**Kick-off memo: wire eyeglasses for short-sighted adults**

An optical chain wants light metal spectacles for everyday wear, at 20,000 pairs a year. Buyers have asked for visible wire instead of solid strips, with sides one can see through, a dark blue accent on the front and honey-coloured ends at the ears.

**Fit and size**
- The order's size marking is 50-18-140: lens width, gap between lenses and side length. Tolerances are 0.5, 0.5 and 2 mm.
- First prescription: -2.5 dioptres, pupils 63 mm apart. Other powers follow.
- Mass with lenses: 20 g at most.
- Folded, the pair goes into the chain's case, 160 x 60 x 40 mm inside.

**Use**
- The head presses each side outward with up to 0.6 N at the ear. Nothing may take a set.
- The sides must stay at whatever angle they are left.
- Worn daily against sweating skin, from -10 to 40 °C, with no rattling lens.
- ISO 12870 applies, including 500 cycles of endurance and the nickel-release limit.

**At the optician's**
- Lenses are changed with a spectacle screwdriver. The edgers cut a 120° bevel.
- Nose pads are the chain's screw-on type, 10 x 6 mm, with a post 2.4 mm wide and 1.0 mm thick on an M1.0 screw. They must settle on the nose by at least 5° each way, and their spacing must be adjustable by hand.
- The ear ends must bend to the wearer by hand.

**Cost and shop**
- Factory cost: 25 euros a pair at most, lenses included. Every dedicated mould has to earn its place.
- We are a spectacle-frame shop working in wire and small metal parts. Our wire bender takes only plain round or flat stock, no profiled wire. We have no skilled brazers.

# The design

The brief pulls the wire two ways. The front has to spring, because the head pushes each side outward, yet an optician must be able to bend the ear ends by hand and have them stay bent. I start with the load. The ear bend lies about 95 mm behind the hinge, and I set the hinge 14 mm behind the bridge, so the bridge sees 0.6 N × 109 mm = 65 N mm. Almost everything in the front follows from that figure and from the 20 g limit.

**Closing a steel rim on a plastic lens**

The edgers cut a 120° bevel, so the lens wants a grooved rim all round. A closed rim would be simplest, with the lens snapped in. But the bevel's ridge is about 3.3 mm longer than the rim's inner opening of some 128 mm. That is 2.6% of stretch, and cold-drawn stainless steel gives about 0.26% before it yields. The rim therefore has to be split, and a screw closes it.

The rim is 316 stainless wire, 2 mm wide and 1 mm thick, with a groove 0.5 mm deep. Rolled grooved wire is ruled out by our bender, so I bend plain flat wire to the outline and to a 130 mm base curve, then mill the groove. The outline is made of tangent arcs, which suit the bender.

For the lens I compare glass with polycarbonate. Each lens is about 2.3 cm³. Glass would add some 3 g a side and take the pair from 16 g to about 22 g, over the limit. Polycarbonate it is, 1.4 mm thick at the centre. With an index of 1.586 and radii of 130.8 and 84 mm, the power is 586 × (1/130.8 - 1/84) = -2.5 dioptres. One moulded and hard-coated blank, 56 x 40 mm, is edged for either side. That saves a mould, and another power needs only another back insert.

Two small barrels behind the rim make the lock, one above the split and one below. An M1.4 screw passes the plain lower one and takes six threads in the upper. I make the ridge 0.15 mm longer than the groove, so the lens is gripped over the last of the travel. Then the lock's faces butt, with the rim's ends still 0.1 mm apart. I estimate 45 N of tension round the rim, between 12 and 77 N as sizes scatter; this is still to be tested.

**Blue springs between hard points**

The bridge is a straight 1.1 mm wire. Under 65 N mm it sees 500 MPa, and 535 MPa where its ends are flatted. Cold-drawn 316 would be at its yield. A 1.4 mm wire in 316 would see only about 240 MPa, but it is 2.6 times as stiff, so the pressure on the head would climb faster with head width. I choose 301 spring wire, which yields at about 1200 MPa. It lets the front open by about 3° at full load. The end pieces, which run from the rims back to the hinges, are the same wire with a slightly shorter lever.

Welding would soften that wire where it bends most. Each end therefore goes into a steel socket and is crimped cold onto two flats 0.15 mm deep. The sockets at the rims are turned collars, 3 mm across with three ribs. They, the lock halves and the pad arms are welded to the rims by pulsed laser in a jig. We have no brazers, and with no filler nothing runs into the split or a thread. The blue accent is lacquer on these three wires alone.

**The hinge**

A sprung hinge would add a box, a spring and a slide on each side, though the wires already give the spring. I use a plain fork and knuckle. The M1.4 screw draws the fork's thin 0.6 mm upper ear onto a 0.97 mm leaf, and that friction is meant to hold the side at any angle. When open, the butts of fork and knuckle meet about 2.7 mm outboard of the screw, so the stop carries 0.6 × 95 / 2.7 = 21 N. Steel on steel would gall here, so the metal gets 3 µm of chrome, which also gives the colour.

Fork, knuckle, lock halves and pad boxes are metal injection moulded, with walls of 0.5 mm or more, and their threads are cut afterwards. The lock halves are symmetrical end to end, so one tool for each serves both sides.

**Two wires in each side**

One spring wire running right to the ear would be cheapest, but an optician would struggle to set it by hand. I divide the job. A 1.2 mm spring wire leaves the hinge, dips 11.4 mm and rises to a ring 88.5 mm back. At the hinge socket it sees 0.6 × 90.4 = 54 N mm, or 410 MPa if its flats took all of it. A softer core, 1.0 mm quarter-hard 316, starts in a ferrule on the falling stretch, arches over the dip, passes through the ring and turns down behind the ear. The two wires enclose a window about 7 mm high, which is the see-through side that the buyers want. Ring and ferrule hold the core at two points some 52 mm apart.

Honey acetate tube, 2.5 mm across, covers the core. A blind moulded sleeve would be one piece, but it needs its own mould. I cut stock tube and close it with a turned tip, solvent-welded on. The price aim decides this.

**Nose**

The chain's pads screw into a small box on a gooseneck arm of 0.9 mm 316 wire, thin enough to adjust by hand. The post has 0.2 mm of play on its screw, and the mouth of the box stops the rocking at 8° each way.

**Order of work**

The lock halves are shut on a pin, welded across the split as one and tapped in line. Collars, pad arms and boxes are welded on next. End pieces and forks are crimped, then the bridge joins the two rims. On each side piece, ferrule and ring are welded to the wire, the core is passed through the ring and welded into the ferrule, and the knuckle is crimped on. Polishing, plating and lacquering come before any plastic. Then the warm tube goes over its core and through the ring, and the tip follows. Sides, pads and lenses are screwed in last.

**Check against the brief**

- Size 50-18-140: met, at 49.9, 18.2 and about 140 mm.
- Mass: met, 16 g.
- Case: met. Folded, the pair is about 137 x 49 mm and under 30 mm deep.
- 0.6 N at each ear: met in the spring wires, with some 590 MPa at worst against 1200. That is inside the end pieces' tight bend: 0.6 × 104 / 0.131, times 1.23 for the curve. In the core, even at the tip, it makes 0.6 × 49 / 0.098 = 300 MPa against some 500. In the rims, twisted at the collars, I estimate about 190 MPa against 500 or more. Crimps and welds are to be tested, above all the ferrule's: its heat may soften the spring wire, which there sees 0.6 × 65 / 0.17 = 230 MPa. Soft 301 yields at about that, so if it does soften, the ferrule needs a cold joint too.
- Sides stay where they are left: not shown yet. A side of under 3 g loads its hinge with about 2 N mm at most. The screw's clamping force for that, and what 500 cycles leave of it, have to be worked out and tested. The friction will need resetting in service.
- No rattle from -10 to 40 °C: missed in the cold. The lens shrinks 0.0064 mm a degree more than the rim, so a nominal lens is loose below 20 - 0.15 / 0.0064 = -3 °C, and the smallest lens already at about 14 °C. The play is a few hundredths of a millimetre and the lens stays captive. More squeeze would cost strength at the hot end: at 40 °C I estimate 116 N with the largest lens, and the lock's weld yields at about 123 N. That margin is too thin for two estimates, so the lock needs a larger weld before release, and it is to be tested. Before release the groove must get a soft elastic liner, one more piece to fit at each lens change. From the smallest lens at -10 °C, 0.15 mm loose round the rim, to the largest at 40 °C, 0.39 mm tight, it has to follow 0.54 mm, which is 0.07 mm on each flank of the groove. That asks for a strip some 0.2 mm thick. Lenses edged smaller to make room for it would miss the size: the ridge would move in by 0.2 / sin 60° = 0.23 mm all round, giving 49.4 and 18.7 mm, and would sit only 0.27 mm deep in the groove. So the rims have to grow instead, and their outline, the groove's depth and the strip's thickness and softness have still to be worked out together. The model still has the bare groove and the present rims. It is to be tested with the smallest lens at -10 °C and the largest at 40 °C.
- Lens change by screwdriver, 120° bevel: met, with one slotted screw to each rim and a 120° groove.
- Pads: met, 8° each way, on arms that bend by hand.
- Ear ends bent by hand: met by the choice of core, which starts to yield at little over 0.098 × 500 / 49 = 1 N on the tip; the feel is to be tested.
- Sweat: to be tested. The 301 wires stand it less well than 316 and rely on their chrome. ISO 12870 endurance and nickel release are to be tested, as is the wear of the hard coat.
- See-through sides, blue and honey: met.
- Cost: not costed. Pieces, hours and moulds have to be priced against the 25 euros before release. The shared lens blank, shared lock tools, bought pads and screws, and tube with a turned tip all serve it.

design.py (build123d, millimetres) builds the pieces and their assembly, and ends with product, the parts list, where each made piece names the folder of its shop programs. Its other words: bodies: what moves as one, the first standing still; order: each copy with the way it comes from, and how far; show: about six seconds of the product at work; yearly: how many are made in a year; spec: the ratings, loads, sizes and flows of such a product.

FILE: design.py
"""Oval wire eyeglasses with openwork temples. Left and right are the wearer's: the left side lies at +x."""

from math import acos, cos, degrees, pi, radians, tan

from build123d import *


# Front
FRONT_Z, FRONT_TILT = 16.17, 6
LENS_PITCH, LENS_TILT, WRAP = 68.4, 8, 4
BASE_R = 130  # base curve of 4.5 dioptres
TEMPORAL, TOP, NASAL, BOTTOM = (25.7, 3.2), (-1, 16.8), (-25.7, 4.2), (-1, -16.8)  # outermost points of the oval
RIM_W, RIM_H, RIM_R = 2.0, 1.0, 0.2
GROOVE, BEVEL = 0.5, 120  # V groove for the standard edger's bevel; it is milled, where eyewire is rolled with it
RIM_LEAN = 9  # against the base curve, so that the groove lies square to the lens's axis as the bevel does
SPLIT_AT, SPLIT_GAP = 3.4, 0.1  # below the temporal point; the rim's ends stay this far apart when the lock's faces butt
LENS_T, LENS_AHEAD, LENS_BACK_R = 1.4, 0.8, 84  # -2.5 dioptres; the mould takes another back insert for each power
BLANK_W, BLANK_H = 56, 40
PUPILS = 63  # between the optical centres
LENS_GIRTH = 0.15  # the bevel is this much longer than the groove: the last of the lock's travel
LENS_PINCH = LENS_GIRTH / (2 * pi)

# Catalogue spectacle screws, 3.5 and 4.1 overall, with ISO metric miniature threads
SCREW = dict(d=1.4, pitch=0.3, length=3.0, head_d=2.0, head_h=0.5)
PAD_SCREW = dict(d=1.0, pitch=0.25, length=3.4, head_d=1.8, head_h=0.7)
SCREW_PLAY, POST_PLAY = 0.1, 0.2  # round a screw in metal, and in the pad's post

# Sockets
SOCKET_PLAY, WIRE_ROOM = 0.05, 0.3  # round a wire and under its end, so that the jig sets the lengths
NOTCH_AT, NOTCH_L, NOTCH_DEPTH = 0.9, 1.0, 0.15  # two flats near a spring wire's end, into which its socket is crimped

# Rim lock
LOCK_D, LOCK_OUT, LOCK_NUT_L, LOCK_EYE_L = 2.5, -0.2, 2.2, 1.2
LOCK_LIP = 0.6  # welded on the rim's outer face
LOCK_BACK = (RIM_W + LOCK_D) / 2

# Collars and blue wires
BLUE_D = 1.1
COLLAR_D, RIBS, RIB_PITCH, RIB_DEPTH = 3.0, 3, 1.1, 0.25
BRIDGE_COLLAR_L, END_COLLAR_L = 3.4, 3.8
COLLAR_NECK_D = 2.0
COLLAR_SOCKET, COLLAR_SEAT_R = 2.3, 6  # the seat is coped to the rim's bend
BRIDGE_AT, END_AT = 70.9, 127.8  # round the rim from the split
END_SWEEP, END_R = 11, 2.2

# Hinge
TEMPLE_X, HINGE_BACK, HINGE_OFFSET = 67.3, 14, 2.2
BARREL_D, BARREL_ROOM = 2.8, 3.0
UPPER_EAR, SLOT_H, LOWER_EAR = 0.6, 1.0, 1.6  # the screw draws the thin ear onto the leaf
LEAF_PLAY, SHOULDER = 0.03, 45  # slot and leaf are cut in straight passes at this angle
FORK_TOP, LEAF_H = SLOT_H / 2 + UPPER_EAR, SLOT_H - LEAF_PLAY
SHANK_D, SHANK_NOSE_D, SHANK_NOSE_R, SHANK_L = 2.7, 2.3, 0.4, 4.6
HINGE_SOCKET = 2.5
FOLD = 92.8  # the ear piece meets the far rim

# Temple, as (back, up) from the hinge
TEMPLE_D = 1.2
ARCH, POINT, RISE = (19, 0), (42.5, -11.7), (53.5, -5.6)
TEMPLE_RADII = (45, 2.4, 30, 30)
FERRULE_AT = 0.48  # of the way from the arch to the point
RING_AT = (88.5, -1.8)
RING_D, RING_BORE, RING_L, RING_R = 5.2, 2.6, 2.2, 0.6
BORE_ABOVE, SOCKET_BELOW = 0.8, 1.55  # from the ring's centre; the temple wire ends in the socket
FERRULE_D, FERRULE_FROM, FERRULE_TO = 3.0, 2.4, 6.2
FERRULE_SOCKET, STEM_D, SADDLE_D = 3.3, 1.4, 1.5

# Ear piece, as (back, up) from the ferrule's foot
EAR_LEAN = 13
EAR_ARCH, EAR_BEND, EAR_TIP = (10, 3), (65, -0.45), (88.4, -38.1)
EAR_RADII = (22, 11)
EAR_D = 2.5
TIP_D, TIP_L = 2.9, 8  # a turned tip is solvent-welded on a tube, where the usual sleeve is moulded blind
CORE_D, CORE_SHORT = 1.0, 4
TIP_SOCKET = TIP_L - CORE_SHORT + WIRE_ROOM

# Nose pads
PAD_AT = 59  # round the rim from the split
PAD_L, PAD_W, PAD_T, PAD_EDGE = 10, 6, 1.8, 0.7
PAD_BACK, PAD_INSET = 5.3, 1
PAD_SPLAY = 25  # from the rim's outer face; in plan the pad then lies at 30 degrees, as the flank of a nose does
PAD_ROCK = 8  # the post meets the mouth of its box
POST_W, POST_T, POST_L = 2.4, 1.0, 1.4  # the post of a catalogue screw-on pad
BOX_L, BOX_W, BOX_MOUTH, BOX_BACK, BOX_R = 3.7, 3.4, 1.0, 2.1, 1.2
POCKET_L, POCKET_W = 2.7, 1.2
ARM_D, ARM_RISE = 0.9, 2.4
ARM_FOOT, ARM_SUNK = 1.2, 0.2  # the arm's laps on the rim and in the box's groove

# Materials and finishes
STEEL = "stainless steel 316"  # cold-drawn in rims and pad arms, quarter hard in the cores, which the optician bends
SPRING_WIRE = "stainless spring steel 301"
PLATED = "chrome"  # for colour and against galling in the hinge; the steel itself stands sweat
BLUE, HONEY = "#14357d paint", "translucent #b3ad7e plastic"


def on_sphere(point):
    """A point of the flat oval on the base curve. This projection keeps arcs round and tangent."""
    k = 1 / (1 + (point.length / (2 * BASE_R)) ** 2)
    return Vector(k * point.X, k * point.Y, 2 * BASE_R * (k - 1))


def quarter(side, crown):
    """A quarter ellipse from a side point of the oval to its top or bottom, as three tangent arcs."""
    centre = Vector(crown[0], side[1])
    to_side, to_crown = Vector(side) - centre, Vector(crown) - centre
    w, h = to_side.length, to_crown.length
    radii = (h * h / w, (w + h) / 2, w * w / h)
    first, last = centre + to_side * (1 - radii[0] / w), centre + to_crown * (1 - radii[2] / h)
    a, b, span = radii[1] - radii[0], radii[2] - radii[1], last - first
    swing = degrees(acos((a * a + span.length**2 - b * b) / (2 * a * span.length)))
    middle = min((first + span.normalized().rotate(Axis.Z, turn) * a for turn in (swing, -swing)), key=lambda p: (p - centre).length)
    ends = [Vector(side), middle + (first - middle) * radii[1] / a, last + (middle - last) * radii[2] / b, Vector(crown)]
    return [[on_sphere(p) for p in (start, c + ((start + end) / 2 - c).normalized() * r, end)] for start, end, c, r in zip(ends, ends[1:], (first, middle, last), radii)]


def oval():
    """The middle of the rim's outer face, from the split downward and round."""
    arcs = []
    for side, crown, step in ((TEMPORAL, BOTTOM, 1), (NASAL, BOTTOM, -1), (NASAL, TOP, 1), (TEMPORAL, TOP, -1)):
        arcs += [Edge.make_three_point_arc(*points[::step]) for points in quarter(side, crown)[::step]]
    split_at = SPLIT_AT / arcs[0].length
    return Wire([arcs[0].trim(split_at, 1), *arcs[1:], arcs[0].trim(0, split_at)])


def seat(along):
    """A place on the rim's outer face, so far round from the split: x outward, y back along the rim, z forward."""
    point, run = OVAL @ (along / OVAL.length), OVAL % (along / OVAL.length)
    outward = (point - Vector(0, 0, -BASE_R)).cross(run)
    return Plane(point, x_dir=outward, z_dir=run.cross(outward)).location * Rot(0, -RIM_LEAN, 0)


def collar_place(on_rim, axis):
    """The place of a collar that stands along axis, and the angle of its mitre on the rim."""
    face = Plane(on_rim)
    place = Plane(face.origin, x_dir=face.x_dir - axis * face.x_dir.dot(axis), z_dir=axis).location
    return place, round(axis.get_angle(face.x_dir))


def bent(corners, radii):
    """The centre line of a wire that is bent in the XZ plane."""
    with BuildLine(Plane.XZ) as line:
        FilletPolyline(*(tuple(corner)[:2] for corner in corners), radius=radii)
    return line.wire()


def across(path, at=0):
    return Plane(path @ at, x_dir=(0, 1, 0), z_dir=path % at)


def twin(place):
    """The same place on the right side; a handed piece is mirrored about its XZ plane for it."""
    plane = Plane(place)
    origin, x_dir, z_dir = (Vector(-v.X, v.Y, v.Z) for v in (plane.origin, plane.x_dir, plane.z_dir))
    return Plane(origin, x_dir=x_dir, z_dir=z_dir).location


# Places on the front: x to the left side, y up, z forward
FRONT = Pos(0, 0, FRONT_Z) * Rot(90 + FRONT_TILT, 0, 0)
OVAL = oval()
LENS = Pos(LENS_PITCH / 2, 0, 0) * Rot(LENS_TILT, WRAP, 0)
LOCK = LENS * seat(0) * Pos(LOCK_OUT, 0, -LOCK_BACK)
BRIDGE_COLLAR, BRIDGE_MITRE = collar_place(LENS * seat(BRIDGE_AT), Vector(-1, 0, 0))
END_COLLAR, END_MITRE = collar_place(LENS * seat(END_AT), Vector(1, 0, 0).rotate(Axis.Y, END_SWEEP))
BRIDGE_END = (BRIDGE_COLLAR * Pos(0, 0, BRIDGE_COLLAR_L - COLLAR_SOCKET + WIRE_ROOM)).position
END_START = (END_COLLAR * Pos(0, 0, END_COLLAR_L - COLLAR_SOCKET + WIRE_ROOM)).position
HINGE = Pos(TEMPLE_X - HINGE_OFFSET, END_START.Y, -HINGE_BACK)
TEMPLE = HINGE * Plane((HINGE_OFFSET, 0, 0), x_dir=(0, 0, -1), z_dir=(0, 1, 0)).location

# Places on the temple: x back, y inward, z up
DESCENT = Vector(POINT[0] - ARCH[0], 0, POINT[1] - ARCH[1])
FOOT = Vector(ARCH[0], 0, ARCH[1]) + DESCENT * FERRULE_AT
CHORD = Vector(RING_AT[0], 0, RING_AT[1]) - FOOT
EAR_FRAME = Plane(FOOT, x_dir=CHORD, z_dir=CHORD.cross(Vector(0, 1, 0))).location * Rot(EAR_LEAN, 0, 0)
FERRULE_AXIS = ((EAR_FRAME * Pos(EAR_ARCH[0], 0, EAR_ARCH[1])).position - FOOT).normalized()
FERRULE_MITRE = round(90 - FERRULE_AXIS.get_angle(DESCENT))
FERRULE_FOOT = TEMPLE_D / 2 / cos(radians(FERRULE_MITRE))
FERRULE_NOSE, FERRULE_L = FERRULE_FROM - FERRULE_FOOT, FERRULE_TO - FERRULE_FOOT
EAR = TEMPLE * EAR_FRAME
FERRULE = TEMPLE * Plane(FOOT + FERRULE_AXIS * FERRULE_FOOT, x_dir=FERRULE_AXIS.cross(FERRULE_AXIS.cross(DESCENT)), z_dir=FERRULE_AXIS).location
TIP = EAR * Plane((EAR_TIP[0], 0, EAR_TIP[1]), x_dir=(0, 1, 0), z_dir=(EAR_TIP[0] - EAR_BEND[0], 0, EAR_TIP[1] - EAR_BEND[1])).location
RING = TEMPLE * Pos(RING_AT[0], 0, RING_AT[1] - BORE_ABOVE) * Rot(0, 90, 0)

# Places at the nose: x along the pad screw, y along the pad, z toward the nose
PAD_SEAT = LENS * seat(PAD_AT) * Rot(0, 0, 180) * Pos(RIM_H / 2, 0, -(RIM_W + ARM_D) / 2)
PAD_FROM_FOOT = Pos(PAD_INSET - RIM_H / 2, 0, (RIM_W + ARM_D) / 2 - PAD_BACK) * Rot(0, -90 - PAD_SPLAY, 0)
ARM_BEHIND = BOX_BACK + ARM_D / 2 - ARM_SUNK
ARM_SPAN = (PAD_FROM_FOOT * Pos(0, 0, -ARM_BEHIND)).position
PAD = PAD_SEAT * PAD_FROM_FOOT
PAD_BOX = PAD * Rot(0, 0, 180)  # its screw goes in from behind, clear of the rim
PAD_ARM = PAD_SEAT * Plane((0, 0, 0), x_dir=ARM_SPAN, z_dir=(0, 1, 0)).location


def rim_path():
    first, *middle, last = OVAL.order_edges()
    return [first.trim(SPLIT_GAP / 2 / first.length, 1), *middle, last.trim(0, 1 - SPLIT_GAP / 2 / last.length)]


def bridge_path():
    return Wire([Edge.make_line((-BRIDGE_END.X, 0), (BRIDGE_END.X, 0))])


def end_piece_path():
    reach = TEMPLE_X - END_START.X
    depth = HINGE_BACK + END_START.Z - SHANK_L + HINGE_SOCKET - WIRE_ROOM
    return bent([(0, 0), (reach, -reach * tan(radians(END_SWEEP))), (reach, -depth)], END_R)


def temple_path():
    level = RING_AT[1] - BORE_ABOVE - SOCKET_BELOW
    into_ring = (RING_AT[0] - 2 * RING_L, level), (RING_AT[0] + RING_L / 2 - WIRE_ROOM, level)
    return bent([(SHANK_L - HINGE_SOCKET + WIRE_ROOM, 0), ARCH, POINT, RISE, *into_ring], TEMPLE_RADII)


def ear_path(start, short):
    """The ear piece's centre line, from start behind the ferrule's foot to short before the tip."""
    arch, bend, tip = Vector(EAR_ARCH), Vector(EAR_BEND), Vector(EAR_TIP)
    return bent([arch.normalized() * start, arch, bend, tip - (tip - bend).normalized() * short], EAR_RADII)


def core_path():
    return ear_path(FERRULE_TO - FERRULE_SOCKET + WIRE_ROOM, CORE_SHORT)


def pad_arm_path():
    span = ARM_SPAN.length
    with BuildLine(Plane.XZ) as line:
        Line((0, -ARM_FOOT), (0, ARM_RISE))
        ThreePointArc((0, ARM_RISE), (span / 2, ARM_RISE + span / 2), (span, ARM_RISE))
        Line((span, ARM_RISE), (span, -ARM_FOOT))
    return line.wire()


def wire_along(path, d):
    with BuildPart() as wire:
        with BuildSketch(across(path)):
            Circle(d / 2)
        sweep(path=path)
    return wire.part


def notches(path, ends):
    return [path @ abs(end - NOTCH_AT / path.length) for end in ends]


def spring_wire(path, d, ends=(0, 1)):
    with BuildPart() as wire:
        add(wire_along(path, d))
        with Locations(*notches(path, ends)), GridLocations(0, 2 * (d - NOTCH_DEPTH), 1, 2):
            Box(NOTCH_L, d, NOTCH_L, mode=Mode.SUBTRACT)
    return wire.part


def make_left_rim():
    mouth = GROOVE * tan(radians(BEVEL / 2))
    with BuildPart() as rim:
        with BuildSketch(seat(SPLIT_GAP / 2) * Rot(90, 0, 0)):
            RectangleRounded(RIM_H, RIM_W, RIM_R, align=(Align.MAX, Align.CENTER))
            Polygon((GROOVE - RIM_H, 0), (-RIM_H, mouth), (-RIM_H, -mouth), align=None, mode=Mode.SUBTRACT)
        sweep(path=Wire(rim_path()))
    return rim.part


def make_right_rim():
    return mirror(make_left_rim(), Plane.XZ)


def lens_blank():
    """A meniscus whose optical axis is set toward the nose."""
    optic = Pos(0, 0, -BASE_R) * Rot(0, -degrees((LENS_PITCH - PUPILS) / 2 / BASE_R), 0) * Pos(0, 0, BASE_R)
    with BuildPart() as blank:
        with BuildSketch(optic * Rot(90, 0, 0)):
            with Locations((0, -BASE_R)):
                Circle(BASE_R + LENS_AHEAD)
            with Locations((0, LENS_AHEAD - LENS_T - LENS_BACK_R)):
                Circle(LENS_BACK_R, mode=Mode.SUBTRACT)
            Rectangle(BLANK_H, BLANK_H, align=(Align.MIN, Align.CENTER), mode=Mode.INTERSECT)
        revolve(axis=Axis.Z.located(optic))
        with BuildSketch():
            Ellipse(BLANK_W / 2, BLANK_H / 2)
        extrude(amount=BLANK_H, both=True, mode=Mode.INTERSECT)
    return blank.part


def make_left_lens():
    apex, reach = GROOVE - RIM_H + LENS_PINCH, 3.5 * RIM_W
    flank = apex - reach / tan(radians(BEVEL / 2))
    with BuildPart() as lens:
        add(lens_blank())
        with BuildSketch(seat(0) * Rot(90, 0, 0)):
            Polygon((apex, 0), (flank, -reach), (TOP[1], -reach), (TOP[1], reach), (flank, reach), align=None)
        sweep(path=OVAL, mode=Mode.SUBTRACT)
    return lens.part


def make_right_lens():
    return mirror(make_left_lens(), Plane.XZ)


def lock_half(length, hole):
    """A barrel along y, with a rebate that lies on the rim's back and outer face."""
    with BuildPart() as half:
        with BuildSketch(Plane.XZ):
            Circle(LOCK_D / 2)
            left, top = RIM_R - LOCK_OUT - RIM_H, LOCK_D / 2
            Polygon((left, 0), (top, 0), (top, top / 2), (LOCK_LIP - LOCK_OUT, top + LOCK_LIP), (-LOCK_OUT, top + LOCK_LIP), (-LOCK_OUT, top), (left, top), align=None)
            Circle(hole / 2, mode=Mode.SUBTRACT)
        extrude(amount=length / 2, both=True)
    return half.part


def make_lock_nut():
    return lock_half(LOCK_NUT_L, SCREW["d"])


def make_lock_eye():
    return lock_half(LOCK_EYE_L, SCREW["d"] + SCREW_PLAY)


def drill_point(d):
    return d / 2 / tan(radians(59))


def socket(d, mouth, depth):
    """A drilled socket on the z axis for a wire of diameter d."""
    r = (d + SOCKET_PLAY) / 2
    with BuildPart() as hole:
        with BuildSketch(Plane.XZ):
            Polygon((0, mouth), (0, mouth - depth - drill_point(2 * r)), (r, mouth - depth), (r, mouth), align=None)
        revolve(axis=Axis.Z)
    return hole.part


def mitre(angle):
    return Plane(Rot(0, angle, 0))


def collar_outline(length):
    """The crests and roots of the ribs as (radius, z), from the mouth toward the rim."""
    return [(COLLAR_D / 2 - RIB_DEPTH * (i % 2 == 0), length - i * RIB_PITCH / 2) for i in range(2 * RIBS + 1)]


def collar(length, angle):
    ribs, neck = collar_outline(length), COLLAR_NECK_D / 2
    root, last = ribs[-1]
    with BuildPart() as part:
        with BuildSketch(Plane.XZ):
            with BuildLine():
                Polyline(ribs[0], (0, length), (0, -1), (neck, -1), (neck, last - root + neck), ribs[-1])
                for i in range(RIBS):
                    ThreePointArc(*ribs[2 * i:2 * i + 3])
            make_face()
        revolve(axis=Axis.Z)
        add(socket(BLUE_D, length, COLLAR_SOCKET), mode=Mode.SUBTRACT)
        with Locations(mitre(angle).offset(-COLLAR_SEAT_R)):
            Cylinder(COLLAR_SEAT_R, 2 * COLLAR_D, rotation=(90, 0, 0), mode=Mode.SUBTRACT)
    return part.part


def make_bridge_collar():
    return collar(BRIDGE_COLLAR_L, BRIDGE_MITRE)


def make_end_collar():
    return collar(END_COLLAR_L, END_MITRE)


def make_bridge():
    return spring_wire(bridge_path(), BLUE_D)


def make_end_piece():
    return spring_wire(end_piece_path(), BLUE_D)


def hinge_half(wire_d, top, height):
    """A barrel about y, with a shank along z whose socket takes a wire. The shank's butt at z = 0 is the open stop."""
    with BuildPart() as half:
        with BuildSketch(Plane.XZ.shift_origin((HINGE_OFFSET, 0, 0))) as shank:
            bore, floor = (wire_d + SOCKET_PLAY) / 2, SHANK_L - HINGE_SOCKET
            Polygon((0, 0), (SHANK_D / 2, 0), (SHANK_D / 2, SHANK_L / 3), (SHANK_NOSE_D / 2, SHANK_L), (bore, SHANK_L), (bore, floor), (0, floor), align=None)
            fillet(shank.vertices().group_by(Axis.Y)[-1].sort_by(Axis.X)[-1], SHANK_NOSE_R)
        revolve(axis=Axis((HINGE_OFFSET, 0, 0), (0, 0, 1)))
        with BuildSketch(Plane.XZ.offset(-top)):
            Circle(BARREL_D / 2)
            Rectangle(HINGE_OFFSET, BARREL_D / 2, align=Align.MIN)
        extrude(amount=height)
    return half.part


def barrel_room(height):
    """The room for the barrel of the other half."""
    with BuildPart() as room:
        Box(BARREL_ROOM, height, BARREL_ROOM, rotation=(0, SHOULDER, 0))
    return room.part


def fork_blank(slot):
    with BuildPart() as blank:
        add(hinge_half(BLUE_D, FORK_TOP, UPPER_EAR + SLOT_H + LOWER_EAR))
        add(barrel_room(slot), mode=Mode.SUBTRACT)
    return blank.part


def make_left_fork():
    with BuildPart() as fork:
        add(fork_blank(SLOT_H))
        with Locations(Plane.ZX.offset(FORK_TOP)):
            CounterBoreHole(SCREW["d"] / 2, (SCREW["d"] + SCREW_PLAY) / 2, FORK_TOP)  # plain upper ear, tapped lower ear
    return fork.part


def make_right_fork():
    return mirror(make_left_fork(), Plane.XZ)


def knuckle_blank(leaf):
    with BuildPart() as blank:
        add(hinge_half(TEMPLE_D, leaf / 2, leaf))
        with GridLocations(0, leaf + SHANK_D, 1, 2):
            add(barrel_room(SHANK_D), mode=Mode.SUBTRACT)
    return blank.part


def make_knuckle():
    with BuildPart() as knuckle:
        add(knuckle_blank(LEAF_H))
        Cylinder((SCREW["d"] + SCREW_PLAY) / 2, SLOT_H, rotation=(90, 0, 0), mode=Mode.SUBTRACT)
    return knuckle.part


def make_temple_wire():
    return spring_wire(temple_path(), TEMPLE_D, ends=[0])


def make_ferrule():
    nose, end, stem, r = FERRULE_NOSE, FERRULE_L, STEM_D / 2, FERRULE_D / 2
    with BuildPart() as ferrule:
        with BuildSketch(Plane.XZ):
            with BuildLine():
                Polyline((r, (nose + end) / 2), (r, end), (0, end), (0, -1), (stem, -1), (stem, nose))
                TangentArc((r, (nose + end) / 2), (stem, nose), tangent=(0, -1))
            make_face()
        revolve(axis=Axis.Z)
        add(socket(CORE_D, end, FERRULE_SOCKET), mode=Mode.SUBTRACT)
        with Locations(mitre(FERRULE_MITRE).offset(-SADDLE_D / 2)):
            Cylinder(SADDLE_D / 2, 2 * FERRULE_D, rotation=(0, 90, 0), mode=Mode.SUBTRACT)
        split(bisect_by=mitre(FERRULE_MITRE).offset(-SADDLE_D / 2))
    return ferrule.part


def make_ring():
    with BuildPart() as ring:
        Cylinder(RING_D / 2, RING_L)
        fillet(ring.edges().filter_by(GeomType.CIRCLE), RING_R)
        with Locations((-BORE_ABOVE, 0)):
            Hole(RING_BORE / 2)
        with Locations((SOCKET_BELOW, 0)):
            Hole((TEMPLE_D + SOCKET_PLAY) / 2)
    return ring.part


def make_core_wire():
    return wire_along(core_path(), CORE_D)

def make_ear_piece():
    path = ear_path(FERRULE_TO, TIP_L)
    with BuildPart() as ear:
        with BuildSketch(across(path)):
            Circle(EAR_D / 2)
            Circle((CORE_D + SOCKET_PLAY) / 2, mode=Mode.SUBTRACT)
        sweep(path=path)
    return ear.part


def make_ear_tip():
    r = TIP_D / 2
    with BuildPart() as tip:
        with BuildSketch(Plane.XZ):
            with BuildLine():
                Polyline((0, 0), (0, -TIP_L), (EAR_D / 2, -TIP_L), (r, -r))
                RadiusArc((r, -r), (0, 0), -r)
            make_face()
        revolve(axis=Axis.Z)
        add(socket(CORE_D, TIP_L, TIP_SOCKET).mirror(Plane.XY), mode=Mode.SUBTRACT)
    return tip.part

def make_pad_arm():
    return wire_along(pad_arm_path(), ARM_D)


def box_blank():
    with BuildPart() as box:
        with BuildSketch(Plane.YZ) as side:
            with Locations((0, BOX_MOUTH)):
                Rectangle(BOX_L, BOX_MOUTH + BOX_BACK, align=(Align.CENTER, Align.MAX))
            fillet(side.vertices().group_by(Axis.Y)[0], BOX_R)
        extrude(amount=BOX_W / 2, both=True)
        with BuildSketch(Plane.YZ):
            with Locations((0, BOX_MOUTH)):
                SlotCenterToCenter(2 * BOX_MOUTH, POCKET_L, rotation=90)
        extrude(amount=POCKET_W / 2, both=True, mode=Mode.SUBTRACT)
        with Locations((0, 0, -ARM_BEHIND)):
            Cylinder((ARM_D + SOCKET_PLAY) / 2, BOX_L, rotation=(90, 0, 0), mode=Mode.SUBTRACT)
    return box.part


def make_pad_box():
    with BuildPart() as box:
        add(box_blank())
        with Locations(Plane.YZ.offset(BOX_W / 2)):
            CounterBoreHole(PAD_SCREW["d"] / 2, (PAD_SCREW["d"] + SCREW_PLAY) / 2, BOX_W / 2)  # one plain cheek, one tapped
    return box.part


def make_nose_pad():
    r, widest = PAD_W / 2, POST_L + PAD_EDGE
    with BuildPart() as pad:
        with BuildSketch(Plane.XZ):
            with BuildLine():
                Polyline((0, POST_L + PAD_T), (0, POST_L), (r - PAD_EDGE, POST_L))
                RadiusArc((r - PAD_EDGE, POST_L), (r, widest), -PAD_EDGE)
                EllipticalCenterArc((0, widest), r, PAD_T - PAD_EDGE)
            make_face()
        revolve(axis=Axis.Z)
        scale(by=(1, PAD_L / PAD_W, 1), about=(0, 0, 0))
        with BuildSketch(Plane.YZ):
            Circle(POST_W / 2)
            Rectangle(POST_W, widest, align=(Align.CENTER, Align.MIN))
            Circle((PAD_SCREW["d"] + POST_PLAY) / 2, mode=Mode.SUBTRACT)
        extrude(amount=POST_T / 2, both=True)
    return pad.part


def make_screw(d, pitch, length, head_d, head_h):
    with BuildPart() as screw:
        Cylinder(head_d / 2, head_h, align=(Align.CENTER, Align.CENTER, Align.MIN))
        fillet(screw.edges().sort_by(Axis.Z)[-1], head_h / 2)
        Cylinder(d / 2, length, align=(Align.CENTER, Align.CENTER, Align.MAX))
        with Locations((0, 0, head_h)):
            Box(head_d, pitch, head_h, mode=Mode.SUBTRACT)
    return screw.part


def pair(place, piece):
    return [FRONT * place * piece, FRONT * twin(place) * piece]


if __name__ == "__main__":
    screw = make_screw(**SCREW)
    assembly = Compound(children=[
        FRONT * LENS * make_left_rim(),  # Left rim-1
        FRONT * twin(LENS) * make_right_rim(),  # Right rim-1
        FRONT * LENS * make_left_lens(),  # Left lens-1
        FRONT * twin(LENS) * make_right_lens(),  # Right lens-1
        *pair(LOCK * Pos(0, LOCK_NUT_L / 2, 0), make_lock_nut()),  # Lock nut
        *pair(LOCK * Pos(0, -LOCK_EYE_L / 2, 0), make_lock_eye()),  # Lock eye
        *pair(LOCK * Pos(0, -LOCK_EYE_L, 0) * Rot(90, 0, 0), screw),  # Rim screw
        *pair(BRIDGE_COLLAR, make_bridge_collar()),  # Bridge collar
        *pair(END_COLLAR, make_end_collar()),  # End collar
        FRONT * Pos(0, BRIDGE_END.Y, BRIDGE_END.Z) * make_bridge(),  # Bridge-1
        *pair(Pos(END_START), make_end_piece()),  # End piece
        FRONT * HINGE * make_left_fork(),  # Left fork-1
        FRONT * twin(HINGE) * make_right_fork(),  # Right fork-1
        *pair(HINGE * Rot(180, 0, 0), make_knuckle()),  # Knuckle
        *pair(HINGE * Pos(0, FORK_TOP, 0) * Rot(-90, 0, 0), screw),  # Hinge screw
        *pair(TEMPLE, make_temple_wire()),  # Temple wire
        *pair(FERRULE, make_ferrule()),  # Ferrule
        *pair(RING, make_ring()),  # Ring
        *pair(EAR, make_core_wire()),  # Core wire
        *pair(EAR, make_ear_piece()),  # Ear piece
        *pair(TIP, make_ear_tip()),  # Ear tip
        *pair(PAD_ARM, make_pad_arm()),  # Pad arm
        *pair(PAD_BOX, make_pad_box()),  # Pad box
        *pair(PAD, make_nose_pad()),  # Nose pad
        *pair(PAD_BOX * Pos(BOX_W / 2, 0, 0) * Rot(0, 90, 0), make_screw(**PAD_SCREW)),  # Pad screw
    ])


def spot(place):
    return list((FRONT * place).position)


def way(place, *direction):
    return list((FRONT * place * Pos(direction)).position - (FRONT * place).position)


def made(name, material, finish, **more):
    return {name: {"folder": name.lower().replace(" ", "_"), "material": material, "finish": finish, **more}}


def bought(name, screw):
    d, pitch, length = screw["d"], screw["pitch"], screw["length"]
    thread = {"male": True, "d": d, "pitch": pitch, "from": [0, 0, 0], "to": [0, 0, -length]}
    return {name: {"bought": f"slotted spectacle screw M{d:g}x{length:g} with nylon locking patch", "material": "stainless steel 304", "finish": "stainless steel", "threads": [thread]}}


def side(n, hand, other, at):
    """The bodies, joins, joints and steps of one side; at turns a place on the left side into this side's."""
    rim, lens, fork = (f"{hand} {piece}-1" for piece in ("rim", "lens", "fork"))
    nut, eye, end, knuckle, wire, ferrule, ring, core, ear, tip, arm, box, pad = (f"{piece}-{n}" for piece in (
        "Lock nut", "Lock eye", "End piece", "Knuckle", "Temple wire", "Ferrule", "Ring", "Core wire", "Ear piece", "Ear tip", "Pad arm", "Pad box", "Nose pad"))
    inner, outer, up = f"Bridge collar-{n}", f"End collar-{n}", 1 if n == 1 else -1
    temple, rocker = f"{hand.lower()} temple", f"{hand.lower()} pad"

    def put(copy, place, x, y, z, travel=10):
        return {"put": [copy], "from": way(at(place), x, up * y, z), "travel": travel}

    arch, to_ring = Vector(EAR_ARCH), Vector(CHORD.length, 0)
    out = arch.normalized() * FERRULE_SOCKET
    welded = [(nut, rim), (eye, rim), (inner, rim), (outer, rim), (arm, rim), (box, arm), (ferrule, wire), (ring, wire), (core, ferrule)]
    crimped = [("Bridge-1", inner), (end, outer), (end, fork), (wire, knuckle)]
    return {
        "bodies": {temple: [knuckle, wire, ferrule, ring, core, ear, tip], rocker: [pad]},
        "joins": [
            *([a, b, "weld"] for a, b in welded),  # pulsed laser in a jig: no filler runs, and the wire beside a weld stays hard
            *([a, b, "crimp"] for a, b in crimped),  # cold, where the spring wires bend most; the sockets are drawn open
            [tip, ear, "glue"], [rim, lens, "clamp"]],
        "joints": [
            {"name": temple, "type": "hinge", "on": "front", "moves": temple, "at": spot(at(HINGE)), "axis": way(at(HINGE), 0, 1, 0), "range": [0, FOLD], "holds_by": [fork, knuckle], "lifted": True},
            # the nose rocks the pad, which also tips sideways within its play
            {"name": rocker, "type": "hinge", "on": "front", "moves": rocker, "at": spot(at(PAD)), "axis": way(at(PAD), 1, 0, 0), "range": [-PAD_ROCK, PAD_ROCK], "holds_by": "load"}],
        "stops": [
            {"joint": temple, "at": 0, "between": [knuckle, fork]},
            {"joint": temple, "at": FOLD, "between": [ear, f"{other} rim-1"]},  # the temple folded second stops sooner, on the first
            *({"joint": rocker, "at": end, "between": [pad, box]} for end in (-PAD_ROCK, PAD_ROCK))],
        "groups": [
            {"group": f"{hand} lock", "steps": [{"put": [nut]}, put(eye, LOCK, 0, -1, 0)]},  # shut on a jig pin, welded across the split as one, then tapped in line
            {"group": f"{hand} half", "steps": [
                {"put": [rim]}, put(f"@{hand} lock", LOCK, 1, 0, -1), put(inner, BRIDGE_COLLAR, 0, 0, 1), put(outer, END_COLLAR, 0, 0, 1),
                put(arm, PAD_SEAT, 0, 0, -1), put(box, PAD, 0, 0, 1), put(end, END_COLLAR, 0, 0, 1), put(fork, HINGE, 0, 0, -1)]},
            {"group": temple, "steps": [
                {"put": [wire]}, put(ferrule, TEMPLE, 0, 0, 1), put(ring, RING, 0, 0, 1),
                {"put": [core], "path": [way(at(EAR), x, 0, z) for x, z, _ in (out, to_ring - arch - out, arch)]}, put(knuckle, HINGE, 0, 0, 1),
                put(ear, TIP, 0, 0, 1, 100), put(tip, TIP, 0, 0, 1)]}],  # the sleeve is pushed on warm, after plating; the core's bends keep it on
        "fitting": [
            put(f"@{temple}", HINGE, 0, 0, -1), put(f"Hinge screw-{n}", HINGE, 0, 1, 0), put(pad, PAD, 0, 0, 1, 3), put(f"Pad screw-{n}", PAD_BOX, 1, 0, 0, 5),
            put(lens, LENS, 0, 0, 1), put(f"Rim screw-{n}", LOCK, 0, -1, 0)]}


left, right = side(1, "Left", "Right", lambda place: place), side(2, "Right", "Left", twin)

product = {
    "name": "Oval wire eyeglasses",
    "yearly": 20000,
    "pieces": {
        **made("Left rim", STEEL, PLATED, flexible=True),  # the split rims spring open for their lenses
        **made("Right rim", STEEL, PLATED, flexible=True),
        **made("Left lens", "PC", "clear"),
        **made("Right lens", "PC", "clear"),
        **made("Lock nut", STEEL, PLATED),
        **made("Lock eye", STEEL, PLATED),
        **made("Bridge collar", STEEL, PLATED),
        **made("End collar", STEEL, PLATED),
        **made("Bridge", SPRING_WIRE, BLUE),
        **made("End piece", SPRING_WIRE, BLUE),
        **made("Left fork", STEEL, PLATED),
        **made("Right fork", STEEL, PLATED),
        **made("Knuckle", STEEL, PLATED),
        **made("Temple wire", SPRING_WIRE, PLATED),
        **made("Ferrule", STEEL, PLATED),
        **made("Ring", STEEL, PLATED),
        **made("Core wire", STEEL, PLATED, flexible=True),
        **made("Ear piece", "acetate", HONEY, flexible=True),
        **made("Ear tip", "acetate", HONEY),
        **made("Pad arm", STEEL, PLATED),
        **made("Pad box", STEEL, PLATED),
        "Nose pad": {"bought": f"screw-on nose pad {PAD_L} x {PAD_W}, hard", "material": "acetate", "finish": "translucent #c98a1c plastic"},
        **bought("Rim screw", SCREW),
        **bought("Hinge screw", SCREW),
        **bought("Pad screw", PAD_SCREW),
    },
    "bodies": {"front": ["Bridge-1"], **left["bodies"], **right["bodies"]},
    **{key: left[key] + right[key] for key in ("joins", "joints", "stops")},
    "order": [
        *left["groups"], *right["groups"],
        {"put": ["@Left half"]},
        {"put": ["Bridge-1"], "from": [-1, 0, 0], "travel": 10},
        {"put": ["@Right half"], "from": [-1, 0, 0], "travel": 10},  # the front is then plated and its wires are lacquered
        *left["fitting"], *right["fitting"]],
    "show": [
        {"move": {"left temple": 92}, "seconds": 1.5},
        {"move": {"right temple": 87}, "seconds": 1.5},
        {"move": {"right temple": 0}, "seconds": 1.2},
        {"move": {"left temple": 0}, "seconds": 1.2},
        {"move": {"left pad": PAD_ROCK, "right pad": -PAD_ROCK}, "seconds": 0.4},
        {"move": {"left pad": 0, "right pad": 0}, "seconds": 0.4}],
    "spec": {"size": [140, 142, 34], "grams": 16, "loads": [{"joint": f"{hand} temple", "newtons": 0.6} for hand in ("left", "right")]},  # the head's side force
}
